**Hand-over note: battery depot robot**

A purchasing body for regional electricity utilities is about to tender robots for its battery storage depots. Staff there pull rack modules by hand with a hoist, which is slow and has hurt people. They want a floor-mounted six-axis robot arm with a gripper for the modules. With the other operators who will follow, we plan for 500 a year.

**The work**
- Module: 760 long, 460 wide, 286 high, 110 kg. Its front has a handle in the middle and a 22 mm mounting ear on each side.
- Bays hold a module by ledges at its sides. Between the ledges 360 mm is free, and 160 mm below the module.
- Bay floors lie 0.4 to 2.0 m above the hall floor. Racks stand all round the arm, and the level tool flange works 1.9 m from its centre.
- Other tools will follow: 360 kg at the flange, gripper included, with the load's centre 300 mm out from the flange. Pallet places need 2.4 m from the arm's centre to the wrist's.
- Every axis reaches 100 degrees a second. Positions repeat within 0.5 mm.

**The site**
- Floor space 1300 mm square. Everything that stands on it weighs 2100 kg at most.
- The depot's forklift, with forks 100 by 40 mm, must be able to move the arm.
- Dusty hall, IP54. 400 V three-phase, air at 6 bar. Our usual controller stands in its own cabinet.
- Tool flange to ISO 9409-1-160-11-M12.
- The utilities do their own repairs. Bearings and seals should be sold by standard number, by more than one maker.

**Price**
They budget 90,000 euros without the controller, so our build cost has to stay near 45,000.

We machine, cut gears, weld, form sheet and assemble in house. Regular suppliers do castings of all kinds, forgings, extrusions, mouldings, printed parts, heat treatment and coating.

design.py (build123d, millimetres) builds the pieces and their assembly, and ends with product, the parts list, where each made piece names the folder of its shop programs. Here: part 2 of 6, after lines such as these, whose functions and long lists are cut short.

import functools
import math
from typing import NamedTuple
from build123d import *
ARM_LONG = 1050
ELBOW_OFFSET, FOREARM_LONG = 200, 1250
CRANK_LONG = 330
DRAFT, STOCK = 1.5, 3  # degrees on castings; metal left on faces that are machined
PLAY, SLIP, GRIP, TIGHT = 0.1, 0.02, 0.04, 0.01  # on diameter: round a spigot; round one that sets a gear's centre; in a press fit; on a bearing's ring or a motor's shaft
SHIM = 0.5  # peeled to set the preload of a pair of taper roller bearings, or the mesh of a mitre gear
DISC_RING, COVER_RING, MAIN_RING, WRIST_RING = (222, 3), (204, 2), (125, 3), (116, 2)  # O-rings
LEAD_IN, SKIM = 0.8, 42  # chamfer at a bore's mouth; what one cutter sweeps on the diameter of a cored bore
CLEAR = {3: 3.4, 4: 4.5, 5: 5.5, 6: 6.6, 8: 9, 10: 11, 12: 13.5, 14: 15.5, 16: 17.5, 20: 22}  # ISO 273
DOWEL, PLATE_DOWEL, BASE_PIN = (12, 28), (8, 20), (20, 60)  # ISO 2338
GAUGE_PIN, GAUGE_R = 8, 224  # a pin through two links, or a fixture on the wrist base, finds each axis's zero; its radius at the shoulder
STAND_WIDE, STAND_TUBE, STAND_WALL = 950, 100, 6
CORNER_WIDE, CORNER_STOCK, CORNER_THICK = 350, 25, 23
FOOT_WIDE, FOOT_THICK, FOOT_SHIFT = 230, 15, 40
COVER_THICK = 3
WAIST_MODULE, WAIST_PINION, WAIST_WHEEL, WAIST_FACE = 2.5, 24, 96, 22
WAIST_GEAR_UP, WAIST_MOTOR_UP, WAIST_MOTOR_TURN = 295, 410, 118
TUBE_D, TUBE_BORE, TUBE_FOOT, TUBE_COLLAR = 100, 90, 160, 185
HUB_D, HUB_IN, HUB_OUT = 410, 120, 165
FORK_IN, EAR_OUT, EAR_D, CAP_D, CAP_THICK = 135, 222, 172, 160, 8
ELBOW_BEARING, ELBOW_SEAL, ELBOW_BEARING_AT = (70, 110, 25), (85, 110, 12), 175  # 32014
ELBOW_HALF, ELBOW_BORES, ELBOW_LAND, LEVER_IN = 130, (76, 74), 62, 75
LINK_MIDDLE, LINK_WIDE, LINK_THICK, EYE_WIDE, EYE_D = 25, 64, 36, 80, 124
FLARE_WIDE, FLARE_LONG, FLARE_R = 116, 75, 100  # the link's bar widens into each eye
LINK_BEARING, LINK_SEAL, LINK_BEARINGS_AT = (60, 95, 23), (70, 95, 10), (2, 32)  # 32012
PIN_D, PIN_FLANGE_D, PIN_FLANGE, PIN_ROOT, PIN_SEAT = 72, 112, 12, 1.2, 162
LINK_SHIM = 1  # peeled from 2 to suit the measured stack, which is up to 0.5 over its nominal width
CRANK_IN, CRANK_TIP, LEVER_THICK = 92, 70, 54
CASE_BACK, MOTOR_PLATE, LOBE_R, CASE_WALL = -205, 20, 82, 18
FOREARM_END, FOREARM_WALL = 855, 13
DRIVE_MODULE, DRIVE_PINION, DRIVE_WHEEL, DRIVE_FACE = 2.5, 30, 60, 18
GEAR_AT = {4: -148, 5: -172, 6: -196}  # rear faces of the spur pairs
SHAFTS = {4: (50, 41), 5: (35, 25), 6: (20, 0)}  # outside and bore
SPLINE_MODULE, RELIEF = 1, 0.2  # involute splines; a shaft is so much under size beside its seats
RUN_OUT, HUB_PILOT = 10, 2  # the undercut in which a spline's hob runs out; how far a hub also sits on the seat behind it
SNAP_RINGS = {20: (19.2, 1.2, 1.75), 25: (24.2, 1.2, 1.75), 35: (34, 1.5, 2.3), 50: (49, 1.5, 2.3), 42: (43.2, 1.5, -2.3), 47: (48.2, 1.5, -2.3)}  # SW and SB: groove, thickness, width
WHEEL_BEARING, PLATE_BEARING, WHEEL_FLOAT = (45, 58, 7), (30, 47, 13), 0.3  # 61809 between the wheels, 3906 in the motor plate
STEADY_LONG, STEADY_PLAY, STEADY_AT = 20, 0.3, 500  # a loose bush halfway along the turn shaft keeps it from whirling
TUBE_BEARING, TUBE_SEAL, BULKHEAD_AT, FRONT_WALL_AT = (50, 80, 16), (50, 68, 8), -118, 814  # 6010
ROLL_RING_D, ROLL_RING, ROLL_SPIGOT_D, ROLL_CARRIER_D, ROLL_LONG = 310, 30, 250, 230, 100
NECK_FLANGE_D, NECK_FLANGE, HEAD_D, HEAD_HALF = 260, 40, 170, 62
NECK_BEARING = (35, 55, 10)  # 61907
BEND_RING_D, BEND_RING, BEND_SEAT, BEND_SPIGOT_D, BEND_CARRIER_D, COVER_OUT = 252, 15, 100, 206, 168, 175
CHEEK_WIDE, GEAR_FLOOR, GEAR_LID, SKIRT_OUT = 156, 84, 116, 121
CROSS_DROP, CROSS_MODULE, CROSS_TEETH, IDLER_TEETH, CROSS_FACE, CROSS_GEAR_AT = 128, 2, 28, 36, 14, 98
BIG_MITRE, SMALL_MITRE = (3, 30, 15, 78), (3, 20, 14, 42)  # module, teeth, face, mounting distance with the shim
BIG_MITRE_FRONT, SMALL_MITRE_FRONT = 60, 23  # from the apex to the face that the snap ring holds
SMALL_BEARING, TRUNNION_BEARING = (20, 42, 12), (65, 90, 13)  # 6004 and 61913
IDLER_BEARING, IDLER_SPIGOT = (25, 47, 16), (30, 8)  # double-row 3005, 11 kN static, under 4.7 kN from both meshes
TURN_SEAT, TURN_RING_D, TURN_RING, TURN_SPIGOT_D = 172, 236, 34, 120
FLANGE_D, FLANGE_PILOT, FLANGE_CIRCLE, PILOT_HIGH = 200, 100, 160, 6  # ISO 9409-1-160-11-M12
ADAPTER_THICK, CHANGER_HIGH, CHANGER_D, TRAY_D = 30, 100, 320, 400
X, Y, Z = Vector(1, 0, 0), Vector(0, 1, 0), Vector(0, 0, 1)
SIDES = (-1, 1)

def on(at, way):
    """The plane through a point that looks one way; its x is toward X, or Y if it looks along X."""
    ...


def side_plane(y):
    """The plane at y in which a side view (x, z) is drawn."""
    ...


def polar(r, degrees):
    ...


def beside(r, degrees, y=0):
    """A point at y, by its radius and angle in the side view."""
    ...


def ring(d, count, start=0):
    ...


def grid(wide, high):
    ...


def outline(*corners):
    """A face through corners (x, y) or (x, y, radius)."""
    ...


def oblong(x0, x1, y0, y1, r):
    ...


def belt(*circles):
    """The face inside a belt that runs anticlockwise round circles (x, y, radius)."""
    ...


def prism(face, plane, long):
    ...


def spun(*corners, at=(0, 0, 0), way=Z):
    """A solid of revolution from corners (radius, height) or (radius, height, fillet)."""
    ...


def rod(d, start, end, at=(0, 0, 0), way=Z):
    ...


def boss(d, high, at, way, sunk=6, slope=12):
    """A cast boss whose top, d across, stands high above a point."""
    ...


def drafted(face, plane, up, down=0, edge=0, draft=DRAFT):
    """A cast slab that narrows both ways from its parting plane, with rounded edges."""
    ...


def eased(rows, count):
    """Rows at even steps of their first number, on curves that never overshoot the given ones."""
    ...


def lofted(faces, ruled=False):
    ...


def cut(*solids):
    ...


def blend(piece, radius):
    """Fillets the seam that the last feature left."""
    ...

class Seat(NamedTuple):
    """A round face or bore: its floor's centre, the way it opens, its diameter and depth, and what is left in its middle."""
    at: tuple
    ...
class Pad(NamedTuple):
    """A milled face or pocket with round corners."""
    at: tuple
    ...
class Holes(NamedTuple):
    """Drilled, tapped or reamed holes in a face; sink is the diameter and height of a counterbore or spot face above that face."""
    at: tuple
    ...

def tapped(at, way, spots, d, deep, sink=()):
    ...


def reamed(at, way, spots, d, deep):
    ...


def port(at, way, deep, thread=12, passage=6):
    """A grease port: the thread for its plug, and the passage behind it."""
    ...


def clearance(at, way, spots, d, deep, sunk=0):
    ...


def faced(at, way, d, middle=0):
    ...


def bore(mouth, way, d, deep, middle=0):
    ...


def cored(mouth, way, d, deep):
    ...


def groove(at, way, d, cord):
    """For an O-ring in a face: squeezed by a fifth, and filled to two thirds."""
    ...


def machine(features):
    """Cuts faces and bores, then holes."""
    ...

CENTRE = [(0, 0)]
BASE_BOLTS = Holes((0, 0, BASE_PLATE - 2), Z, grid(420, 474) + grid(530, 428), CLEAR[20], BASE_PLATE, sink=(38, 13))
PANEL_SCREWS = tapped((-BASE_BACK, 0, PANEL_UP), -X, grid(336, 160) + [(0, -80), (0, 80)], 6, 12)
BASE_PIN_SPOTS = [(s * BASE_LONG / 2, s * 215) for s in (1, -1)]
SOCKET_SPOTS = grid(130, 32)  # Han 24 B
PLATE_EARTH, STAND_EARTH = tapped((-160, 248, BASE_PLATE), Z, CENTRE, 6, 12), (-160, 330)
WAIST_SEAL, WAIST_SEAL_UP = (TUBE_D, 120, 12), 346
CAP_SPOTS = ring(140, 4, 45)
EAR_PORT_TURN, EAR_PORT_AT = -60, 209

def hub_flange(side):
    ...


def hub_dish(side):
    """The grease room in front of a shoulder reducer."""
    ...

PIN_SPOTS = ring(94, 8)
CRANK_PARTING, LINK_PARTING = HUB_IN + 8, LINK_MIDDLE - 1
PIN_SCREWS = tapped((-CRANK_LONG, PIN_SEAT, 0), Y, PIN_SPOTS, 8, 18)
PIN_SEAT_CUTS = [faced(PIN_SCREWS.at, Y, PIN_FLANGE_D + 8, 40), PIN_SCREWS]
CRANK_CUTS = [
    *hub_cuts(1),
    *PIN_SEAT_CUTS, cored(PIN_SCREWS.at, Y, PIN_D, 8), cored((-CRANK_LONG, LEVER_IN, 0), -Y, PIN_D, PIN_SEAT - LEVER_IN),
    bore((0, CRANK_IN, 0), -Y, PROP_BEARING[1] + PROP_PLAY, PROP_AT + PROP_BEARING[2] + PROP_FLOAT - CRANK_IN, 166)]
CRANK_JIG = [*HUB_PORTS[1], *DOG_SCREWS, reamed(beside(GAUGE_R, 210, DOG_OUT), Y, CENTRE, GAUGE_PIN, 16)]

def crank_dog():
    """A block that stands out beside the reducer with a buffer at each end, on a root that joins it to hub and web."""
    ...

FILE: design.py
@functools.cache
def crank_outside():
    """The link pulls 100 beside the web, whose three ribs are therefore as deep as the arm allows, and swell into the pin's boss."""
    rows = [(LEVER_IN, -288, 38, 52), (CRANK_IN + 7, -208, 82, 62), (CRANK_IN + 27, -130, 134, CRANK_TIP - 0.5), (CRANK_PARTING, -130, 135, CRANK_TIP)]
    sections = [belt((x, 0, r), (-CRANK_LONG, 0, tip)) for _, x, r, tip in rows]
    with BuildPart() as crank:
        add(hub_flange(1))
        add(lofted([side_plane(row[0]) * section for row, section in zip(rows, sections)], ruled=True))
        add(drafted(sections[-1], side_plane(CRANK_PARTING), 0, PIN_SEAT + STOCK - CRANK_PARTING, edge=6))
        add(boss(264, 0, (0, CRANK_IN, 0), -Y, sunk=30, slope=8))
        cut(*(drafted(belt((-166, s * 60, 40), (-238, s * 40, 22)), side_plane(LEVER_IN - 1), 0, HUB_IN + 3 - LEVER_IN, edge=10, draft=5) for s in SIDES))
        add(crank_dog())
        cut(hub_dish(1), spun((0, -CRANK_PARTING), (94, -CRANK_PARTING, 3), (100, -80), (0, -80), way=-Y))
    return crank.part


def crank_room():
    return rod(PIN_D - 2 * STOCK, LEVER_IN - 20, HUB_OUT + 15, (-CRANK_LONG, 0, 0), Y)


def make_crank():
    with BuildPart() as crank:
        add(crank_outside())
        cut(crank_room())
        machine(CRANK_CUTS + CRANK_JIG)
    return crank.part


EYE_NEAR, EYE_FAR = LINK_MIDDLE - EYE_WIDE / 2, LINK_MIDDLE + EYE_WIDE / 2
EYE_CAP_SPOTS = ring(109, 4, 45)
EYE_CAP_SCREWS = [tapped((0, EYE_NEAR, z), -Y, EYE_CAP_SPOTS, 6, 12) for z in (0, ARM_LONG)]
LINK_CUTS = [f for z, screws in zip((0, ARM_LONG), EYE_CAP_SCREWS) for f in (
    faced((0, EYE_NEAR, z), -Y, 140, 56), cored((0, EYE_NEAR, z), -Y, LINK_BEARING[1] - TIGHT, LINK_BEARINGS_AT[0] + LINK_BEARING[2] - EYE_NEAR), screws,
    faced((0, EYE_FAR, z), Y, 140, 56), cored((0, EYE_FAR, z), Y, LINK_BEARING[1] - TIGHT, EYE_FAR - LINK_BEARINGS_AT[1]))]
EYE_PORT_TURN, EYE_PORT_AT = 30, (sum(LINK_BEARINGS_AT) + LINK_BEARING[2]) / 2  # turned from the eye's flank toward its crown, between the bearings
LINK_PORTS = [port(beside(EYE_D / 2, turn, EYE_PORT_AT) + Z * z, beside(1, turn), 21, thread=11, passage=4)
              for z, turn in ((0, 180 + EYE_PORT_TURN), (ARM_LONG, 180 - EYE_PORT_TURN))]
LINK_JIG = [*LINK_PORTS[0], *LINK_PORTS[1]]


@functools.cache
def rear_link_outside():
    r, flare = LINK_WIDE / 2, FLARE_WIDE / 2
    bar = outline((-r, FLARE_LONG, FLARE_R), (-flare, 0, 20), (flare, 0, 20), (r, FLARE_LONG, FLARE_R), (r, ARM_LONG - FLARE_LONG, FLARE_R),
                  (flare, ARM_LONG, 20), (-flare, ARM_LONG, 20), (-52, 660, 200), (-42, 570, 200))
    with BuildPart() as link:
        add(drafted(bar, side_plane(LINK_PARTING), LINK_THICK / 2, LINK_THICK / 2, edge=5))
        for z in (0, ARM_LONG):
            half = EYE_WIDE / 2 + STOCK
            add(spun((0, -half), (EYE_D / 2 - 1.5, -half), (EYE_D / 2, LINK_PARTING - LINK_MIDDLE), (EYE_D / 2 - 1.5, half), (0, half), at=(0, LINK_MIDDLE, z), way=Y))
            blend(link, 12)
    return link.part


def rear_link_room():
    return Compound([rod(LINK_BEARING[1] - 8, EYE_NEAR - 20, EYE_FAR + 20, (0, 0, z), Y) for z in (0, ARM_LONG)])


def make_rear_link():
    with BuildPart() as link:
        add(rear_link_outside())
        cut(rear_link_room())
        machine(LINK_CUTS + LINK_JIG)
    return link.part


# ================================================================ forearm (origin on the elbow axis, x toward the wrist)
DRIVE_CENTRES = DRIVE_MODULE * (DRIVE_PINION + DRIVE_WHEEL) / 2
MOTOR_TURN = {4: 0, 5: 90, 6: 180}  # where each wrist motor stands round the forearm, from +y
# x, half width, underside, top, radius of the lower corners
FOREARM_ROWS = [(-135, 84, 112, 318, 60), (-100, 108, 52, 315, 46), (-55, 117, -24, 311, 36), (0, 118, -58, 307, 30), (70, 115, -18, 305, 30), (160, 109, 58, 302, 46),
                (260, 101, 96, 298, 84), (400, 95, 105, 295, 90), (600, 89, 111, 289, 85), (760, 85, 115, 285, 81), (830, 85, 115, 285, 81)]
ROLL_CASE_SPOTS = ring(284, 16, 11.25)
ROLL_CASE_SCREWS = tapped((FOREARM_END, 0, ELBOW_OFFSET), X, ROLL_CASE_SPOTS, 12, 20)
PLATE_SPOTS = [(s * u, v) for s in SIDES for u, v in ((48, -84), (150, -63), (164, 52), (108, 108), (52, 164))]
PLATE_SCREWS = tapped((CASE_BACK, 0, ELBOW_OFFSET), -X, [(u, -v) for u, v in PLATE_SPOTS], 8, 18)
PLATE_DOWEL_SPOTS = [(-78, -78), (136, 80)]  # reamed in the set-ups that bore the two bearing seats
PLATE_DOWEL_HOLES = reamed(PLATE_SCREWS.at, -X, [(u, -v) for u, v in PLATE_DOWEL_SPOTS], PLATE_DOWEL[0], PLATE_DOWEL[1] / 2)
RAIL_UP = 309
RAIL_SCREWS = tapped((0, 0, RAIL_UP), Z, [(x, 0) for x in (190, 330, 470, 660)], 8, 14)
BRACKET_SCREWS = tapped((-165, -200, ELBOW_OFFSET), -Y, [(-16, 0), (16, 0)], 8, 14)
CASE_GREASE = tapped((-165, 200, ELBOW_OFFSET), Y, [(-16, 0), (16, 0)], 8, 28)
FOREARM_BOSSES = [tapped((0, s * 126, 172), Y * s, [(0, 0), (52, 0)], 10, 14) for s in SIDES]
CASE_BOSS = tapped((-95, -140, 264), -Y, CENTRE, 10, 14)
ROLL_INLET = port((FOREARM_END - 13, ROLL_RING_D / 2 + 2, ELBOW_OFFSET), Y, 68)
FOREARM_CUTS = [
    Pad((CASE_BACK, 0, ELBOW_OFFSET + 52), -X, 430, 320, STOCK + 1), PLATE_SCREWS, PLATE_DOWEL_HOLES,
    faced((BULKHEAD_AT, 0, ELBOW_OFFSET), -X, 116, 50), bore((BULKHEAD_AT, 0, ELBOW_OFFSET), -X, TUBE_BEARING[1] - TIGHT, TUBE_BEARING[2], 36),
    Seat((BULKHEAD_AT + 26, 0, ELBOW_OFFSET), -X, TUBE_SEAL[1], 11, 24),
    faced(ROLL_CASE_SCREWS.at, X, 340, 200), bore(ROLL_CASE_SCREWS.at, X, ROLL_SPIGOT_D, 12, 130), ROLL_CASE_SCREWS,
    faced((FRONT_WALL_AT, 0, ELBOW_OFFSET), X, 100, 50), bore((FRONT_WALL_AT, 0, ELBOW_OFFSET), X, TUBE_SEAL[1], TUBE_SEAL[2], 24),
    *(f for s, d in zip(SIDES, ELBOW_BORES) for f in (faced((0, s * ELBOW_HALF, 0), Y * s, 150, 50), cored((0, s * ELBOW_HALF, 0), Y * s, d, ELBOW_LAND))),
    *PIN_SEAT_CUTS, cored(PIN_SCREWS.at, Y, PIN_D, PIN_SEAT - LEVER_IN + 2)]
FOREARM_JIG = [RAIL_SCREWS, BRACKET_SCREWS, CASE_GREASE, CASE_BOSS, *FOREARM_BOSSES, *ROLL_INLET, reamed((FOREARM_END - 14, 0, 32), -Z, CENTRE, GAUGE_PIN, 12)]


def lobes(inset=0):
    """The gear case's outline round the three motors, about the forearm's axis."""
    return belt(*((*polar(DRIVE_CENTRES, turn), LOBE_R - inset) for turn in MOTOR_TURN.values()), (0, 0, 101 - inset))


def across(x):
    return on((x, 0, ELBOW_OFFSET), X)


def forearm_skin(wall):
    sections = []
    for x, half, under, top, corner in eased(FOREARM_ROWS, 33)[2 * bool(wall):]:
        half, under, top, corner = half - wall, under + wall * (1.5 if x < 250 else 1), top - wall, corner - wall
        lean = half * math.tan(math.radians(DRAFT))
        crown = half - 5
        sections.append(Plane.YZ.offset(x) * outline((0, under), (half, under + lean, corner), (half, top - lean, crown), (0, top),
                                                     (-half, top - lean, crown), (-half, under + lean, corner)))
    return lofted(sections)


def keel_scoop(wall):
    return prism(oblong(-62 - wall, 62 + wall, -160, 50 + wall, 42 + wall), Plane.YZ.offset(56 - wall), 200)


@functools.cache
def forearm_outside():
    axis, end = (0, 0, ELBOW_OFFSET), FOREARM_END
    with BuildPart() as forearm:
        add(forearm_skin(0))
        add(spun((0, end - 95), (78, end - 95), (96, end - 40, 30), (ROLL_RING_D / 2 + 2, end - 28, 8), (ROLL_RING_D / 2 + 2, end + STOCK), (0, end + STOCK), at=axis, way=X))
        nose = belt(*((*polar(22, turn), 72) for turn in MOTOR_TURN.values()), (0, 0, 76))
        add(lofted([across(CASE_BACK - STOCK) * lobes(), across(-114) * lobes(), across(-45) * nose], ruled=True))
        add(drafted(oblong(end - 26, end - 2, 32, 60, 3), side_plane(0), 40, 40, draft=4))  # mastering pad
        add(spun((0, -ELBOW_HALF - STOCK), (64, -ELBOW_HALF - STOCK), (66, -122), (84, -122, 8), (88, 0), (84, 122, 8), (66, 122), (64, ELBOW_HALF + STOCK), (0, ELBOW_HALF + STOCK), way=Y))
        add(drafted(belt((-30, 22, 92), (-CRANK_LONG, 0, 62)), side_plane(LEVER_IN), 0, LEVER_THICK, edge=8))
        add(boss(PIN_FLANGE_D + 2, STOCK, PIN_SCREWS.at, Y, sunk=42, slope=3))
        add([boss(40, 0, place.position, Z, sunk=36, slope=8) for place in RAIL_SCREWS.places()])
        add(boss(24, 0, CASE_BOSS.at, -Y, sunk=45, slope=8))
        for s, bosses in zip(SIDES, FOREARM_BOSSES):
            add(drafted(oblong(-26, 78, -26, 26, 25), on(Vector(bosses.at) - bosses.way * 18, bosses.way), 18, edge=3, draft=20))
            add(drafted(oblong(-34, 34, -22, 22, 14), on((-165, s * 186, ELBOW_OFFSET), Y * s), 14, edge=2, draft=12))
        cut(keel_scoop(0))
    return forearm.part


@functools.cache
def forearm_room():
    axis, end = (0, 0, ELBOW_OFFSET), FOREARM_END
    with BuildPart() as room:
        add(forearm_skin(FOREARM_WALL))
        cut(rod(116, -ELBOW_HALF, ELBOW_HALF, way=Y))
        cut(keel_scoop(FOREARM_WALL))
        add(spun((0, end - 80), (60, end - 80), (84, end - 18), (112, end - 9), (112, end + 25), (0, end + 25), at=axis, way=X))
        add(lofted([across(CASE_BACK - 25) * lobes(CASE_WALL), across(-124) * lobes(CASE_WALL), across(-104) * lobes(42)], ruled=True)
            .cut(rod(104, BULKHEAD_AT - STOCK, -90, axis, X)))
        cut(rod(200, FRONT_WALL_AT - FOREARM_WALL, FRONT_WALL_AT + STOCK, axis, X))
        add([rod(60, x - 20, x + 50, axis, X) for x in (BULKHEAD_AT, FRONT_WALL_AT)])
    return room.part


def forearm_bores():
    half, r = ELBOW_HALF + 20, min(ELBOW_BORES) / 2 - STOCK
    elbow = spun((0, -half), (r, -half), (r, -72), (r + 7, -66), (r + 7, 66), (r, 72), (r, half), (0, half), way=Y)
    return Compound([elbow, rod(PIN_D - 2 * STOCK, LEVER_IN - 10, PIN_SEAT + 20, (-CRANK_LONG, 0, 0), Y)])


def make_forearm():
    with BuildPart() as forearm:
        add(forearm_outside())
        cut(forearm_room())
        cut(forearm_bores())
        machine(FOREARM_CUTS + FOREARM_JIG)
    return forearm.part


# ================================================================ wrist base (origin at the wrist centre, x along the forearm)
NECK_BACK = FOREARM_END + ROLL_LONG - FOREARM_LONG
ROLL_CARRIER_SPOTS = ring(200, 24, 7.5)
NECK_HOLES = Holes((NECK_BACK + NECK_FLANGE - 12, 0, 0), X, ROLL_CARRIER_SPOTS, 12, NECK_FLANGE - 10, sink=(17.5, 15))
# By friction 14 screws hold 11000 Nm, nearly twice J5's peak; a dowel and a diamond pin stand beside the nose's bore
BEND_CARRIER_SPOTS = ring(140, 18, 10)
BEND_CARRIER_SCREWS = tapped((0, -HEAD_HALF, 0), -Y, BEND_CARRIER_SPOTS[2:-2], 14, 24)
BEND_DOWEL_HOLES = reamed(BEND_CARRIER_SCREWS.at, -Y, [BEND_CARRIER_SPOTS[1], BEND_CARRIER_SPOTS[-2]], DOWEL[0], DOWEL[1] / 2)
NOSE_AT, NOSE_D, NOSE_BORE, NOSE_BORE_END, NOSE_FLOOR = 68, 100, 97, -30, -52
NECK_BEARINGS_AT = (-BIG_MITRE[3] - NECK_BEARING[2], NECK_BACK)
GAUGE_PAD = Pad((NECK_BACK + 13, -134, 0), -Y, 50, 110, STOCK + 1)
NECK_BRACKET_SCREWS = tapped((NECK_BACK + 13, 136, 0), Y, [(0, -32), (0, 32)], 8, 13)
HEAD_PORTS = [port((0, 0, s * HEAD_D / 2), Z * s, 32) for s in SIDES]
WRIST_BASE_CUTS = [
    faced((NECK_BACK - 5, 0, 0), -X, 290, 30), bore((NECK_BACK - 5, 0, 0), -X, ROLL_CARRIER_D, 5, 30), bore((NECK_BACK, 0, 0), -X, NECK_BEARING[1] - TIGHT, NECK_BEARING[2], 12),
    Seat((NOSE_AT - 10, 0, 0), X, NOSE_D, 30, 50), Seat((NOSE_BORE_END, 0, 0), X, NOSE_BORE, NOSE_AT - 9 - NOSE_BORE_END, NOSE_BORE - SKIM),
    Seat((NECK_BEARINGS_AT[0], 0, 0), X, NECK_BEARING[1] - TIGHT, 18, 12), NECK_HOLES,
    GAUGE_PAD, reamed(GAUGE_PAD.at, -Y, [(0, -32), (0, 32)], GAUGE_PIN, 14), NECK_BRACKET_SCREWS, *HEAD_PORTS[0], *HEAD_PORTS[1],
    *(faced((0, s * HEAD_HALF, 0), Y * s, HEAD_D + 14, 70) for s in SIDES), BEND_CARRIER_SCREWS, BEND_DOWEL_HOLES,
    bore((0, -HEAD_HALF, 0), -Y, 100, 16, 56), bore((0, HEAD_HALF, 0), Y, TRUNNION_BEARING[1] - TIGHT, TRUNNION_BEARING[2], 46)]


@functools.cache
def wrist_base_outside():
    back, half = NECK_BACK - 5 - STOCK, HEAD_HALF + STOCK
    face = NECK_BACK + NECK_FLANGE
    with BuildPart() as wrist:
        add(spun((0, back), (NECK_FLANGE_D / 2, back), (NECK_FLANGE_D / 2, face - 3, 14), (84, face + 1, 10), (58, -195, 120), (46, -120, 120), (46, -40), (0, -40), way=X))
        add(spun((0, -half), (HEAD_D / 2 - 2, -half), (HEAD_D / 2, 0), (HEAD_D / 2 - 2, half), (0, half), way=Y))
        blend(wrist, 12)
        pad = drafted(oblong(back + 4, face - 10, -46, 46, 6), side_plane(-116), 20, edge=2, draft=5)
        add([pad, pad.mirror(Plane.XZ)])  # for mastering, and for the conduit's bracket
    return wrist.part


@functools.cache
def wrist_base_room():
    with BuildPart() as room:
        wall, seat = NECK_BACK + 16, NECK_BEARINGS_AT[0] + 14
        add(spun((0, NECK_BACK - 30), (24.5, NECK_BACK - 30), (24.5, wall), (62, wall, 6), (62, -255, 30), (42, -195, 60), (31, -120), (24.5, -104), (24.5, seat), (38, seat),
                 (44, NOSE_FLOOR), (0, NOSE_FLOOR), way=X))
        add(spun((0, -85), (47, -85), (47, -47), (56, -47, 4), (56, 44, 4), (40, 44), (40, 85), (0, 85), way=Y))
        add([rod(NOSE_BORE - 2 * STOCK, NOSE_FLOOR, 105, way=X), rod(NOSE_D, NOSE_FLOOR - 1, NOSE_BORE_END + 2, way=X)])
    return room.part


def make_wrist_base():
    with BuildPart() as wrist:
        add(wrist_base_outside())
        cut(wrist_base_room())
        machine(WRIST_BASE_CUTS)
    return wrist.part


# ================================================================ wrist housing (origin at the wrist centre, the flange toward -z)
BEND_CASE_SPOTS = [p for k, p in enumerate(ring(229, 30)) if k % 5]
COVER_SPOTS = ring(229, 6)
BEND_CASE_SCREWS = tapped((0, -BEND_SEAT, 0), -Y, BEND_CASE_SPOTS, 8, 18)
COVER_SCREWS = tapped((0, -BEND_SEAT, 0), -Y, COVER_SPOTS, 8, 18)
TURN_CASE_SPOTS = ring(216, 16, 11.25)
TURN_CASE_SCREWS = tapped((0, 0, -TURN_SEAT), -Z, [(u, v) for u, v in TURN_CASE_SPOTS if v > -100], 8, 13)
TRUNNION_SPOTS = grid(80, 24)
TRUNNION_SCREWS = [tapped((0, GEAR_FLOOR, z), Y, TRUNNION_SPOTS, 5, 10) for z in (0, -CROSS_DROP)]
IDLER_SCREWS = tapped((0, GEAR_FLOOR, -CROSS_DROP / 2), Y, grid(78, 36), 5, 10)
LID_SPOTS = [(s * 64, z) for s in SIDES for z in (-10, 42, 94, 146)] + [(0, -64)]
LID_SCREWS = tapped((0, GEAR_LID, 0), Y, LID_SPOTS, 6, 12)
WRIST_GREASE = tapped((0, -119, -147), -Y, [(-40, 0), (40, 0)], 8, 14, (14, 4))
WRIST_HOUSING_CUTS = [
    Pad((0, 0, -TURN_SEAT), -Z, 290, 290, STOCK + 1), bore((0, 0, -TURN_SEAT), -Z, TURN_SPIGOT_D, 6, 60), TURN_CASE_SCREWS,
    Seat((0, -BEND_SEAT, 0), -Y, BEND_RING_D + 4, 6, 170), bore((0, -BEND_SEAT, 0), -Y, BEND_SPIGOT_D, 34, 162), BEND_CASE_SCREWS, COVER_SCREWS,
    WRIST_GREASE, Holes(WRIST_GREASE.at, -Y, WRIST_GREASE.spots, 6, 62),
    Pad((0, GEAR_LID, -55), Y, 180, 290, 8), Pad((0, GEAR_FLOOR, -60), Y, 100, 208, GEAR_LID - GEAR_FLOOR + 1, 22), LID_SCREWS,
    *(f for screws, deep in zip(TRUNNION_SCREWS, (20, 68)) for f in (bore(screws.at, Y, TRUNNION_BEARING[0] + TIGHT + SLIP, deep), screws)),
    bore(IDLER_SCREWS.at, Y, IDLER_SPIGOT[0], IDLER_SPIGOT[1] + 1), IDLER_SCREWS]


# The housing from cover to lid: y, and its half widths at these heights; above the axis it is round. Between the cheeks it sinks to a saddle for the neck.
HOUSING_HEIGHTS = (-TURN_SEAT - STOCK, -157, -135, -110, -85, -45, 0)
HOUSING_ROWS = [(-122, 66, 66, 66, 70, 86, 110, 118), (-119, 80, 80, 80, 82, 95, 116, 123), (-112, 88, 88, 87, 88, 99, 119, 126), (-98, 95, 95, 93, 92, 102, 120, 127),
                (-80, 102, 102, 100, 97, 104, 122, 129), (-65, 107, 107, 104, 99, 102, 118, 124), (-56, 110, 110, 106, 98, 93, 98, 102), (-48, 113, 112, 105, 88, 70, 60, 60),
                (-28, 118, 116, 98, 69, 42, 30, 30), (0, 121, 116, 93, 61, 32, 22, 22), (28, 118, 116, 98, 69, 42, 30, 30), (48, 112, 111, 102, 85, 65, 54, 54),
                (66, 105, 104, 100, 94, 88, 84, 83), (84, 97, 97, 95, 91, 86, 83, 82), (102, 88, 88, 87, 85, 83, 81, 81), (GEAR_LID + STOCK, *[CHEEK_WIDE / 2 + 2] * 7)]


def gear_cheek(inset):
    half = CHEEK_WIDE / 2 - inset
    return outline((-half, -TURN_SEAT + inset, 4), (half, -TURN_SEAT + inset, 4), (half, half, half - 1), (-half, half, half - 1))


def housing_section(y, *halves):
    right, left = ([Vector(s * x, y, z) for x, z in zip(halves, HOUSING_HEIGHTS)] for s in SIDES[::-1])
    flanks = [Edge.make_spline(points, [Z, Z], parameters=HOUSING_HEIGHTS, scale=False) for points in (right, left)]
    return Face(Wire([Edge.make_line(left[0], right[0]), flanks[0], Edge.make_three_point_arc(right[-1], (0, y, halves[-1]), left[-1]), flanks[1]]))


@functools.cache
def wrist_housing_outside():
    r, gap, seat = BEND_RING_D / 2, HEAD_HALF + 5, BEND_SEAT + STOCK
    with BuildPart() as housing:
        add(lofted([housing_section(*row[1:]) for row in eased([(k, *row) for k, row in enumerate(HOUSING_ROWS)], 2 * len(HOUSING_ROWS) - 1)]))
        cut(prism(belt((0, 0, HEAD_D / 2 + 4), (0, r, HEAD_D / 2 + 4)), side_plane(gap), 2 * gap))  # the head comes in from above
        cut(spun((0, seat), (r + 6, seat, 5), (r + 12, SKIRT_OUT, 10), (2 * r, SKIRT_OUT), (2 * r, 150), (0, 150), way=-Y))  # the skirt curls up round the reducer's ring
    return housing.part


@functools.cache
def wrist_housing_room():
    with BuildPart() as room:
        add(prism(outline((-38, -195), (38, -195), (38, -122, 10), (18, -97, 10), (-18, -97, 10), (-38, -122, 10)), side_plane(44), 88))
        add(prism(oblong(-56, 56, -156, -128, 10), side_plane(40), 102))
        add(rod(BEND_SPIGOT_D - 2 * STOCK, HEAD_HALF + 4, BEND_SEAT + 20, way=-Y))
    return room.part


def make_wrist_housing():
    with BuildPart() as housing:
        add(wrist_housing_outside())
        cut(wrist_housing_room())
        machine(WRIST_HOUSING_CUTS)
    return housing.part


# ================================================================ wrist cover (z = 0 on the reducer's ring)
COVER_HIGH = COVER_OUT - BEND_SEAT - BEND_RING
COVER_HOLES = Holes((0, 0, 20), Z, COVER_SPOTS, CLEAR[8], 22, sink=(15, COVER_HIGH - 18))
COVER_PLUG, COVER_OUTLET = tapped((0, 0, COVER_HIGH), Z, CENTRE, 8, 14), tapped((0, -125, 27), -Y, CENTRE, 8, 36)
WRIST_COVER_CUTS = [faced((0, 0, 0), -Z, 270, 180), bore((0, 0, 0), -Z, 198, 8, 150), groove((0, 0, 0), -Z, *COVER_RING), COVER_HOLES, COVER_PLUG]


@functools.cache
def wrist_cover_outside():
    r = BEND_RING_D / 2
    lug = drafted(oblong(100, r, -14, 14, 5), Plane.XY.offset(-STOCK), 43, edge=2)
    with BuildPart() as cover:
        add(spun((96, -STOCK), (r - 1, -STOCK), (r - 2, 20, 5), (113, 25, 5), (107, COVER_HIGH, 16), (0, COVER_HIGH), (0, COVER_HIGH - 10), (94, COVER_HIGH - 10, 10)))
        with PolarLocations(0, len(COVER_SPOTS)):
            add(lug)
        add(Rot(0, 0, -90) * lug)
    return cover.part


def make_wrist_cover():
    with BuildPart() as cover:
        add(wrist_cover_outside())
        machine([*WRIST_COVER_CUTS, COVER_OUTLET])
    return cover.part


# ================================================================ turned pieces
class Turned(NamedTuple):
    """A piece's steps and grooves outside and inside, each (diameter, from, to), in the order of z; root is the fillet at the first shoulder."""
    outside: list
    inside: list = []
    lead_in: float = 0.5
    root: float = 0
    grooves: list = []
    bore_grooves: list = []

    def contour(self, way):
        """Corners (radius, z) of the outside (1) or the bore (-1), with a lead-in at each end."""
        points = [(d / 2, z) for d, *span in (self.outside if way > 0 else self.inside) for z in span]
        (r0, z0), (r1, z1), c = points[0], points[-1], self.lead_in
        return [(r0 - way * c, z0), (r0, z0 + c), *points[1:-1], (r1, z1 - c), (r1 - way * c, z1)]

    def solid(self):
        with BuildPart() as blank:
            add(spun(*((*p, self.root) if k == 2 and self.root else p for k, p in enumerate(self.contour(1))), (0, self.outside[-1][2]), (0, self.outside[0][1])))
            if self.inside:
                cut(spun(*self.contour(-1), (0, self.inside[-1][2]), (0, self.inside[0][1])))
            for size in self.grooves:
                cut(sleeve(size[0] + 4, *size))
            for size in self.bore_grooves:
                cut(rod(*size))
        return blank.part


def turned(blank, *features):
    with BuildPart() as piece:
        add(blank.solid())
        machine(features)
    return piece.part


CABLE_TUBE = Turned([(TUBE_D - PLAY, TUBE_FOOT, TUBE_COLLAR), (TUBE_D + 3, TUBE_COLLAR, TUBE_COLLAR + 6), (TUBE_D, TUBE_COLLAR + 6, WAIST_SEAL_UP + 16)],
                    [(TUBE_BORE, TUBE_FOOT, WAIST_SEAL_UP + 16)])
ELBOW_END = ELBOW_BEARING_AT + ELBOW_BEARING[2]
ELBOW_SPACER = Turned([(ELBOW_SEAL[0], ELBOW_HALF, ELBOW_BEARING_AT - 1), (81, ELBOW_BEARING_AT - 1, ELBOW_BEARING_AT)], [(ELBOW_BEARING[0] + 0.2, ELBOW_HALF, ELBOW_BEARING_AT)])
# The elbow's shaft and the link's pins go in chilled, up to their collars. The shaft's two lands enter together; its ends are tapped for a puller.
ELBOW_SHAFT = Turned([(ELBOW_BEARING[0] + 2 * TIGHT, -ELBOW_END, -ELBOW_HALF), (ELBOW_BORES[1] + GRIP, -ELBOW_HALF, ELBOW_HALF - ELBOW_LAND),
                      (ELBOW_BORES[0] + GRIP, ELBOW_HALF - ELBOW_LAND, ELBOW_HALF), *ELBOW_SPACER.outside, (ELBOW_BEARING[0] + 2 * TIGHT, ELBOW_BEARING_AT, ELBOW_END)])
ELBOW_SHAFT_THREADS = [tapped((0, 0, s * ELBOW_END), Z * s, CENTRE, 16, 32) for s in SIDES]
ELBOW_CAP = Turned([(ELBOW_BEARING[1] - PLAY, ELBOW_END + SHIM, EAR_OUT), (CAP_D, EAR_OUT, EAR_OUT + CAP_THICK)])
ELBOW_CAP_CUTS = [Seat((0, 0, EAR_OUT - 4), -Z, 94, EAR_OUT - ELBOW_END), clearance((0, 0, EAR_OUT + 4), Z, CAP_SPOTS, 8, 5, 5)]
ELBOW_CAP_PORTS = [Holes((*polar(ELBOW_BEARING[1] / 2, s * EAR_PORT_TURN), EAR_PORT_AT), Vector(*polar(1, s * EAR_PORT_TURN)), CENTRE, 8, 10) for s in SIDES]
PIN_NECK = LINK_BEARINGS_AT[1] + LINK_BEARING[2]
LINK_PIN = Turned([(LINK_BEARING[0] + 2 * TIGHT, LINK_BEARINGS_AT[0] + LINK_SHIM, PIN_NECK), (LINK_SEAL[0], PIN_NECK, LEVER_IN), (PIN_D + GRIP, LEVER_IN, PIN_SEAT),
                   (PIN_FLANGE_D, PIN_SEAT, PIN_SEAT + PIN_FLANGE)], root=PIN_ROOT)
END_SPOTS = ring(34, 4)
END_SCREWS = tapped((0, 0, LINK_BEARINGS_AT[0] + LINK_SHIM), -Z, END_SPOTS, 8, 16)
LINK_PIN_HOLES = [clearance((0, 0, PIN_SEAT + PIN_FLANGE), Z, PIN_SPOTS, 8, PIN_FLANGE + 1), END_SCREWS]
END_PLATE = Turned([(68, LINK_BEARINGS_AT[0] - 7, LINK_BEARINGS_AT[0])])
END_PLATE_HOLES = [clearance((0, 0, LINK_BEARINGS_AT[0]), Z, END_SPOTS, 8, 8)]
TRUNNION_FLANGE, TRUNNION_FLATS = 6, 70
TRUNNION_BEARINGS_AT = (SMALL_MITRE[3], GEAR_FLOOR + TRUNNION_FLANGE - SMALL_BEARING[2])
TRUNNION_END = GEAR_FLOOR + TRUNNION_FLANGE
TRUNNION = Turned([(TRUNNION_BEARING[0] + TIGHT, SMALL_MITRE[3], GEAR_FLOOR), (96, GEAR_FLOOR, TRUNNION_END)],
                  [(SMALL_BEARING[1] - TIGHT, SMALL_MITRE[3], SMALL_MITRE[3] + SMALL_BEARING[2]), (36, SMALL_MITRE[3] + SMALL_BEARING[2], TRUNNION_BEARINGS_AT[1]),
                   (SMALL_BEARING[1] - TIGHT, TRUNNION_BEARINGS_AT[1], TRUNNION_END)])


def flange_cuts(flats, screws):
    return [*(Pad((0, s * (flats / 2 + 12), GEAR_FLOOR - 1), Z, 110, 24, TRUNNION_FLANGE + 2) for s in SIDES),
            clearance((0, 0, TRUNNION_END), Z, screws.spots, screws.d, TRUNNION_FLANGE + 1)]


def ring_groove(d, at):
    """Diameter, from and to of the groove for the snap ring that lies on z = at."""
    groove_d, thick, _ = SNAP_RINGS[d]
    return groove_d, at - SLIP, at + thick + SLIP


TRUNNION_CUTS, IDLER_PIN_CUTS = flange_cuts(TRUNNION_FLATS, TRUNNION_SCREWS[0]), flange_cuts(CROSS_DROP - TRUNNION_FLATS - 2, IDLER_SCREWS)
# The idler's bearing lies between a shoulder and a snap ring, on its pin and in its gear.
CROSS_GEAR_END = CROSS_GEAR_AT + CROSS_FACE
IDLER_BEARING_AT, IDLER_END = CROSS_GEAR_END - IDLER_BEARING[2], CROSS_GEAR_END + 3
IDLER_RING_AT = IDLER_BEARING_AT - SNAP_RINGS[IDLER_BEARING[1]][1]
IDLER_PIN = Turned([(IDLER_SPIGOT[0] - SLIP, GEAR_FLOOR - IDLER_SPIGOT[1], GEAR_FLOOR), TRUNNION.outside[-1], (IDLER_BEARING[0] + 7, TRUNNION_END, IDLER_BEARING_AT),
                    (IDLER_BEARING[0] + TIGHT, IDLER_BEARING_AT, IDLER_END)], lead_in=0.3, grooves=[ring_groove(IDLER_BEARING[0], CROSS_GEAR_END)])
TRAY_THICK = 3

ADAPTER_RECESS = PILOT_HIGH + 2 - ADAPTER_THICK
TOOL_ADAPTER = Turned([(FLANGE_D, -ADAPTER_THICK, 0), (FLANGE_PILOT - 2 * SLIP, 0, PILOT_HIGH)], [(FLANGE_PILOT, -ADAPTER_THICK, ADAPTER_RECESS), (60, ADAPTER_RECESS, PILOT_HIGH)])
DOWEL_SPOT, *FLANGE_SPOTS = ring(FLANGE_CIRCLE, 12)
TOOL_ADAPTER_HOLES = [clearance((0, 0, 0), Z, FLANGE_SPOTS, 12, ADAPTER_THICK + 1), reamed((0, 0, 0), Z, [DOWEL_SPOT], DOWEL[0], ADAPTER_THICK + 2)]


def make_cable_tube():
    return turned(CABLE_TUBE)


def make_elbow_shaft():
    return turned(ELBOW_SHAFT, *ELBOW_SHAFT_THREADS)


def make_elbow_spacer():
    return turned(ELBOW_SPACER)


def make_elbow_cap():
    return turned(ELBOW_CAP, *ELBOW_CAP_CUTS, *ELBOW_CAP_PORTS)


def make_link_pin():
    return turned(LINK_PIN, *LINK_PIN_HOLES)


def make_end_plate():
    return turned(END_PLATE, *END_PLATE_HOLES)


def make_trunnion():
    return turned(TRUNNION, *TRUNNION_CUTS)


def make_idler_pin():
    return turned(IDLER_PIN, *IDLER_PIN_CUTS)


def make_tool_adapter():
    return turned(TOOL_ADAPTER, *TOOL_ADAPTER_HOLES)


# ================================================================ gears and shafts
class Gear(NamedTuple):
    """A spur gear: teeth from z = at, the hub's steps, the bore, the keyway's width and depth, the steps of a recess before the bore, its grooves, and its span if it is blind."""
    module: float
    teeth: int
    at: float
    face: float
    hub: list
    bore: float
    keyway: tuple = ()
    splined: bool = False
    recess: list = []
    grooves: list = []
    blind: tuple = ()

    @property
    def blank(self):
        steps = sorted([(self.module * (self.teeth + 2), self.at, self.at + self.face), *self.hub], key=lambda step: step[1])
        span = self.blind or (self.recess[-1][2] if self.recess else steps[0][1], steps[-1][2])
        return Turned(steps, [*self.recess, (self.bore - 4 * SPLINE_MODULE * self.splined, *span)], bore_grooves=self.grooves)


# Of each gear, in modules: a mesh has room for the distortion of hardening, since the flanks are hobbed and polished but not ground
BACKLASH, PRESSURE_ANGLE = 0.045, 20


def gap_angle(module, teeth, r, backlash):
    """From a gap's middle to its involute flank, at a radius."""
    pitch_r = module * teeth / 2
    involute = lambda radius: math.tan(a := math.acos(min(pitch_r * math.cos(math.radians(PRESSURE_ANGLE)) / radius, 1))) - a
    return (math.pi * module / 2 + backlash) / (2 * pitch_r) - involute(pitch_r) + involute(r)


def flank(module, teeth, backlash, past=0.3):
    """Radius and angle from a gap's middle, along a flank from root to tip."""
    pitch_r = module * teeth / 2
    base, root, tip = pitch_r * math.cos(math.radians(PRESSURE_ANGLE)), pitch_r - 1.25 * module, pitch_r + module + past
    radii = [max(base, root) + (tip - max(base, root)) * k / 4 for k in range(5)]
    return [(r, gap_angle(module, teeth, r, backlash)) for r in [root] * (root < base) + radii]


def gap_face(points):
    """A tooth gap between a flank's points and their mirror image in y."""
    other = [Vector(p.X, -p.Y, p.Z) for p in points]
    sides = [e for f in (points, other) for e in [Edge.make_three_point_arc(*f[-5::2])] + [Edge.make_line(f[0], f[1])] * (len(f) > 5)]
    return Face(Wire([*sides, Edge.make_line(points[0], other[0]), Edge.make_line(points[-1], other[-1])]))


def keyway(bore_d, wide, deep, start, end):
    return Solid.make_box(bore_d / 2 + deep, wide, end - start, Plane((0, -wide / 2, start)))


def tooth_gaps(module, teeth, start, end, backlash):
    points = [Vector(r * math.cos(a), r * math.sin(a), start) for r, a in flank(module, teeth, backlash)]
    gap = Solid.extrude(gap_face(points), Z * (end - start))
    return [Rot(0, 0, 360 * (k + 0.5) / teeth) * gap for k in range(teeth)]


def spline_teeth(d):
    return round(d / SPLINE_MODULE) - 2


def spline_outline(d):
    """The broach for a hub that slides onto a splined shaft, and is centred by its tips."""
    teeth = spline_teeth(d)
    radii = [d / 2 - depth * SPLINE_MODULE for depth in (2.05, 1.35, 0.7)] + [(d - RELIEF) / 2 + SLIP]
    side = [(r, 180 / teeth - math.degrees(gap_angle(SPLINE_MODULE, teeth, r, -2 * SLIP))) for r in radii]
    return [polar(r, 360 * k / teeth + s * half) for k in range(teeth) for s in SIDES for r, half in side[::-s]]


def splined_bore(d, start, end):
    return prism(outline(*spline_outline(d)), Plane.XY.offset(start), end - start)


def spur(gear, *features):
    _, start, end = gear.blank.inside[-1]
    with BuildPart() as piece:
        add(gear.blank.solid())
        cut(*tooth_gaps(gear.module, gear.teeth, gear.at, gear.at + gear.face, BACKLASH * gear.module))
        if gear.keyway:
            cut(keyway(gear.bore, *gear.keyway, start, end))
        if gear.splined:
            cut(splined_bore(gear.bore, start, end))
        machine(features)
    return piece.part


def wheel_nose(start, seat):
    """The hub on which the next wheel's bearing sits."""
    return [(WHEEL_BEARING[0] + 3, start, seat), (WHEEL_BEARING[0] + TIGHT, seat, seat + WHEEL_BEARING[2])]


def wheel_recess(start, deep):
    return [(WHEEL_BEARING[1] - 2 * TIGHT, start, start + WHEEL_BEARING[2]), (WHEEL_BEARING[1] - 3, start + WHEEL_BEARING[2], start + deep)]


MOTOR_FACE = CASE_BACK - MOTOR_PLATE
CENTRE_GEAR = Gear(WAIST_MODULE, WAIST_WHEEL, WAIST_GEAR_UP, WAIST_FACE, [], 112)
CENTRE_GEAR_HOLES = clearance((0, 0, WAIST_GEAR_UP + 13), Z, ring(136, 6), 8, 14, 10)
# Each pinion is keyed and a light press fit. It goes on warm, and a centre bolt draws it against the shaft's end, so no force reaches the motor's bearings.
# The keyway runs out in a groove.
MAIN_SHAFT, WRIST_SHAFT, KEY_DEEP, KEY_RUN_OUT = (35, 79, 10), (24, 55, 8), 3.3, 5  # diameter, length and key, DIN 6885
WAIST_SHAFT_END, WRIST_SHAFT_END = WAIST_MOTOR_UP - MAIN_SHAFT[1], MOTOR_FACE + WRIST_SHAFT[1]
WAIST_BOLT_SEAT, PINION_BOLT_SEAT = WAIST_SHAFT_END - 25, WRIST_SHAFT_END + 12
WAIST_GEAR = Gear(WAIST_MODULE, WAIST_PINION, WAIST_GEAR_UP - 2, WAIST_FACE + 4, [(52, WAIST_GEAR_UP + WAIST_FACE + 2, WAIST_MOTOR_UP - 8)], MAIN_SHAFT[0] - TIGHT, (MAIN_SHAFT[2], KEY_DEEP),
                  grooves=[(MAIN_SHAFT[0] + 8, WAIST_SHAFT_END, WAIST_SHAFT_END + KEY_RUN_OUT)], blind=(WAIST_SHAFT_END, WAIST_MOTOR_UP - 8))
DRIVE_PINIONS = {axis: Gear(DRIVE_MODULE, DRIVE_PINION, at, DRIVE_FACE, [(42, *span) for span in ((MOTOR_FACE + 5, at), (at + DRIVE_FACE, PINION_BOLT_SEAT + 2)) if span[0] < span[1]],
                            WRIST_SHAFT[0] - TIGHT, (WRIST_SHAFT[2], KEY_DEEP), grooves=[(WRIST_SHAFT[0] + 8, WRIST_SHAFT_END - KEY_RUN_OUT, WRIST_SHAFT_END)],
                            blind=(MOTOR_FACE + 5, WRIST_SHAFT_END)) for axis, at in GEAR_AT.items()}
WAIST_BOLT_HOLE = clearance((0, 0, WAIST_BOLT_SEAT), -Z, CENTRE, 12, WAIST_SHAFT_END - WAIST_BOLT_SEAT + 1, WAIST_BOLT_SEAT - WAIST_GEAR.at + 1)
PINION_BOLT_HOLES = {axis: clearance((0, 0, PINION_BOLT_SEAT), Z, CENTRE, 8, PINION_BOLT_SEAT - WRIST_SHAFT_END + 1, gear.blank.outside[-1][2] - PINION_BOLT_SEAT + 1)
                     for axis, gear in DRIVE_PINIONS.items()}
# The three wheels run on each other and stay in the gear case when the wrist is drawn off with its two shafts.
PLATE_BEARING_AT = CASE_BACK - PLATE_BEARING[2]
WHEEL_HUBS = {4: [(59, GEAR_AT[4] + DRIVE_FACE, BULKHEAD_AT - SLIP)], 5: wheel_nose(GEAR_AT[5] + DRIVE_FACE, GEAR_AT[4]),
              6: [(PLATE_BEARING[0] + TIGHT, PLATE_BEARING_AT, CASE_BACK), (PLATE_BEARING[0] + 4, CASE_BACK, GEAR_AT[6]), *wheel_nose(GEAR_AT[6] + DRIVE_FACE, GEAR_AT[5])]}
WHEEL_RECESSES = {4: wheel_recess(GEAR_AT[4], 12), 5: wheel_recess(GEAR_AT[5], 9), 6: []}
DRIVE_WHEELS = {axis: Gear(DRIVE_MODULE, DRIVE_WHEEL, at, DRIVE_FACE, WHEEL_HUBS[axis], SHAFTS[axis][0], splined=True, recess=WHEEL_RECESSES[axis]) for axis, at in GEAR_AT.items()}
CROSS_GEAR = Gear(CROSS_MODULE, CROSS_TEETH, CROSS_GEAR_AT, CROSS_FACE, [(27, TRUNNION_END, TRUNNION_END + 1), (32, TRUNNION_END + 1, CROSS_GEAR_AT)], SMALL_BEARING[0],
                  splined=True, recess=[(SMALL_BEARING[0] + SLIP, TRUNNION_END, TRUNNION_END + HUB_PILOT + 1)])
IDLER_GEAR = Gear(CROSS_MODULE, IDLER_TEETH, CROSS_GEAR_AT, CROSS_FACE, [(56, TRUNNION_END + 2, CROSS_GEAR_AT), (56, CROSS_GEAR_END, IDLER_END - 1)], IDLER_BEARING[1] - 4,
                  recess=[(IDLER_BEARING[1] - 2 * TIGHT, TRUNNION_END + 2, CROSS_GEAR_END)], grooves=[ring_groove(IDLER_BEARING[1], IDLER_RING_AT)])


def make_centre_gear():
    return spur(CENTRE_GEAR, CENTRE_GEAR_HOLES)


def make_waist_pinion():
    return spur(WAIST_GEAR, WAIST_BOLT_HOLE)


def make_roll_pinion():
    return spur(DRIVE_PINIONS[4], PINION_BOLT_HOLES[4])


def make_bend_pinion():
    return spur(DRIVE_PINIONS[5], PINION_BOLT_HOLES[5])


def make_turn_pinion():
    return spur(DRIVE_PINIONS[6], PINION_BOLT_HOLES[6])


def make_roll_wheel():
    return spur(DRIVE_WHEELS[4])


def make_bend_wheel():
    return spur(DRIVE_WHEELS[5])


def make_turn_wheel():
    return spur(DRIVE_WHEELS[6])


def make_cross_gear():
    return spur(CROSS_GEAR)


def make_idler_gear():
    return spur(IDLER_GEAR)


class Shaft(NamedTuple):
    """Bar or tube along z. Its span and its ground seat are (from, to), its splines their lengths from each tip; a snap ring is (the face that it holds, the side on which it lies)."""
    d: float
    bore: float
    span: tuple
    splined: tuple
    seat: tuple = ()
    rings: list = []

    @property
    def splines(self):
        return [sorted((tip, tip - s * long)) for s, tip, long in zip(SIDES, self.span, self.splined) if long]

    @property
    def rings_at(self):
        return [z - SNAP_RINGS[self.d][1] * (side < 0) for z, side in self.rings]

    @property
    def grooves(self):
        return [ring_groove(self.d, z) for z in self.rings_at]

    @property
    def undercuts(self):
        return [(self.d - 4.6 * SPLINE_MODULE, *sorted((tip - s * long, tip - s * (long + RUN_OUT)))) for s, tip, long in zip(SIDES, self.span, self.splined) if long]

    @property
    def steps(self):
        edges = [self.span[0], *self.seat, self.span[1]]
        return [(self.d - RELIEF * (k != 1), start, end) for k, (start, end) in enumerate(zip(edges, edges[1:])) if start < end]


SHAFT_TIP = 3.5  # past the face that its last snap ring holds
ROLL_WHEEL_BACK, BULKHEAD_END = WHEEL_RECESSES[4][-1][2], BULKHEAD_AT + TUBE_BEARING[2]
BIG_MITRE_SPAN, SMALL_MITRE_SPAN = (FOREARM_LONG - BIG_MITRE[3], FOREARM_LONG - BIG_MITRE_FRONT), (FOREARM_LONG - SMALL_MITRE[3], FOREARM_LONG - SMALL_MITRE_FRONT)
MITRE_BEARING_AT = SMALL_MITRE_SPAN[0] - SMALL_BEARING[2]
HUB_LESS = HUB_PILOT + RUN_OUT - SHAFT_TIP  # a tip's spline is so much shorter than its hub
BIG_SPLINE, SMALL_SPLINE = BIG_MITRE[3] - BIG_MITRE_FRONT - HUB_LESS, SMALL_MITRE[3] - SMALL_MITRE_FRONT - HUB_LESS
ROLL_SHAFT = Shaft(*SHAFTS[4], (ROLL_WHEEL_BACK - SHAFT_TIP, FOREARM_END + 3), (BULKHEAD_AT - ROLL_WHEEL_BACK + SHAFT_TIP - RUN_OUT, 28),
                   (BULKHEAD_AT, FRONT_WALL_AT + 4), [(ROLL_WHEEL_BACK, -1), (BULKHEAD_END, 1)])
# The two inner shafts are longer than the lathe: each is turned in two lengths, friction-welded and then ground
BEND_WELD, TURN_WELD = 835, STEADY_AT + 60
BEND_SHAFT = Shaft(*SHAFTS[5], (GEAR_AT[5] + 10, BEND_WELD), (26, 0))
BEND_SPINDLE = Shaft(*SHAFTS[5], (BEND_WELD, BIG_MITRE_SPAN[1] + SHAFT_TIP), (0, BIG_SPLINE), (FOREARM_LONG + NECK_BACK, BIG_MITRE_SPAN[0] + HUB_PILOT),
                     [(FOREARM_LONG + NECK_BACK - SHIM, -1), (BIG_MITRE_SPAN[1], 1)])
TURN_SHAFT = Shaft(*SHAFTS[6], (GEAR_AT[6], TURN_WELD), (36, 0), rings=[(STEADY_AT - PLAY, -1), (STEADY_AT + STEADY_LONG + PLAY, 1)])
TURN_SPINDLE = Shaft(*SHAFTS[6], (TURN_WELD, SMALL_MITRE_SPAN[1] + SHAFT_TIP), (0, SMALL_SPLINE), (TURN_WELD, SMALL_MITRE_SPAN[0] + HUB_PILOT),
                     [(MITRE_BEARING_AT, -1), (SMALL_MITRE_SPAN[1], 1)])
CROSS_SHAFT = Shaft(SMALL_BEARING[0], 0, (SMALL_MITRE_FRONT - SHAFT_TIP, CROSS_GEAR_END + SHAFT_TIP), (SMALL_SPLINE, CROSS_GEAR_END - TRUNNION_END - HUB_LESS),
                    (SMALL_MITRE[3] - HUB_PILOT, TRUNNION_END + HUB_PILOT), [(SMALL_MITRE_FRONT, -1), (CROSS_GEAR_END + SHIM, 1)])
STEADY_BUSH = Turned([(BEND_SHAFT.bore - STEADY_PLAY, 0, STEADY_LONG)], [(TURN_SHAFT.d, 0, STEADY_LONG)])


def splined_shaft(shaft):
    with BuildPart() as piece:
        add(Turned(shaft.steps, lead_in=LEAD_IN).solid())
        if shaft.bore:
            cut(rod(shaft.bore, *shaft.span))
        cut(*(sleeve(shaft.d + 2, *groove_size) for groove_size in shaft.grooves + shaft.undercuts))
        for start, end in shaft.splines:
            cut(*tooth_gaps(SPLINE_MODULE, spline_teeth(shaft.d), start, end, SLIP))
    return piece.part


def make_roll_shaft():
    return splined_shaft(ROLL_SHAFT)


def make_bend_shaft():
    return splined_shaft(BEND_SHAFT)


def make_bend_spindle():
    return splined_shaft(BEND_SPINDLE)


def make_turn_shaft():
    return splined_shaft(TURN_SHAFT)


def make_turn_spindle():
    return splined_shaft(TURN_SPINDLE)


def make_cross_shaft():
    return splined_shaft(CROSS_SHAFT)


def make_steady_bush():
    return turned(STEADY_BUSH)


# ================================================================ plates
def plate(face, thick, holes=(), windows=(), features=()):
    """A flat piece on z = 0; holes are (diameter, spots)."""
    with BuildPart() as piece:
        with BuildSketch():
            add(face)
            for d, spots in holes:
                with Locations(*spots):
                    Circle(d / 2, mode=Mode.SUBTRACT)
            for window in windows:
                add(window, mode=Mode.SUBTRACT)
        extrude(amount=thick)
        machine(features)
    return piece.part


def shifted(spots, by):
    return [(u + by[0], v + by[1]) for u, v in spots]


ANCHOR_SPOTS = [(82, -35), (70, 70), (-35, 82)]
CORNER_AT = (STAND_WIDE - CORNER_WIDE) / 2
MANIFOLD_AT, MANIFOLD_SIZE, MANIFOLD_SPOTS, MANIFOLD_PORTS = (-292, -329), (72, 50, 63), [(22, -17), (-22, 17)], (17, 46)


def corner_holes(hand):
    """The base's bolts; the right-hand plates also take its locating pins and the air manifold, the left-hand ones its earth strap."""
    top = (-CORNER_AT, -hand * CORNER_AT, CORNER_THICK)
    threads = tapped(top, Z, [(x, y) for x, y in BASE_BOLTS.spots if x > 0 and y * hand > 0], 20, CORNER_THICK + 5)
    small = tapped(top, Z, [(-x, -y) for x, y in (shifted(MANIFOLD_SPOTS, MANIFOLD_AT) if hand > 0 else [STAND_EARTH])], 6, 15)
    return [threads, small] + [reamed(top, Z, BASE_PIN_SPOTS[:1], BASE_PIN[0], CORNER_THICK + 2)] * (hand > 0)


def make_foot():
    h = FOOT_WIDE / 2
    return plate(outline((-h, -h, 10), (h, -h, 10), (h, h - 45, 10), (h - 45, h, 10), (-h, h, 10)), FOOT_THICK, [(18, ANCHOR_SPOTS)])


def corner_blank(thick, *features):
    h = CORNER_WIDE / 2
    return plate(oblong(-h, h, -h, h, 12), thick, features=features)


def make_corner_plate():
    return corner_blank(CORNER_THICK, *corner_holes(1))


def make_left_corner_plate():
    return corner_blank(CORNER_THICK, *corner_holes(-1))


# the connector panel's sockets and board
SOCKET_AT, SOCKET_CUT = [(-83, 32), (-83, -28)], (110, 36)  # Han 24 B bulkhead housings
BOARD_AT, BOARD_SIZE, BOARD_SPOTS, BOARD_THICK, STANDOFF = (85, -20), (110, 80), grid(100, 70), 1.6, (4.2, 10)
CODER_PLUGS_AT, SIGNAL_PLUG_AT, CELL_PLUG_AT = [(x, y) for y in (-24, 24) for x in (-22, 0, 22)], (2, 2), (-42, 16)
AIR_AT, BUS_AT, EARTH_AT = (120, 48), (70, 48), (0, 45)
SOCKET_SCREW_SPOTS = [p for at in SOCKET_AT for p in shifted(SOCKET_SPOTS, at)]
CELL_BOX_SPOTS = grid(120, 88)


def make_connector_panel():
    w, h = SOCKET_CUT
    holes = [(CLEAR[6], PANEL_SCREWS.spots + [EARTH_AT]), (CLEAR[4], SOCKET_SCREW_SPOTS),
             (STANDOFF[0], shifted(BOARD_SPOTS, BOARD_AT)), (16.2, [AIR_AT, BUS_AT])]
    return plate(oblong(-180, 180, -92, 92, 8), COVER_THICK, holes, [oblong(u - w / 2, u + w / 2, v - h / 2, v + h / 2, 3) for u, v in SOCKET_AT])
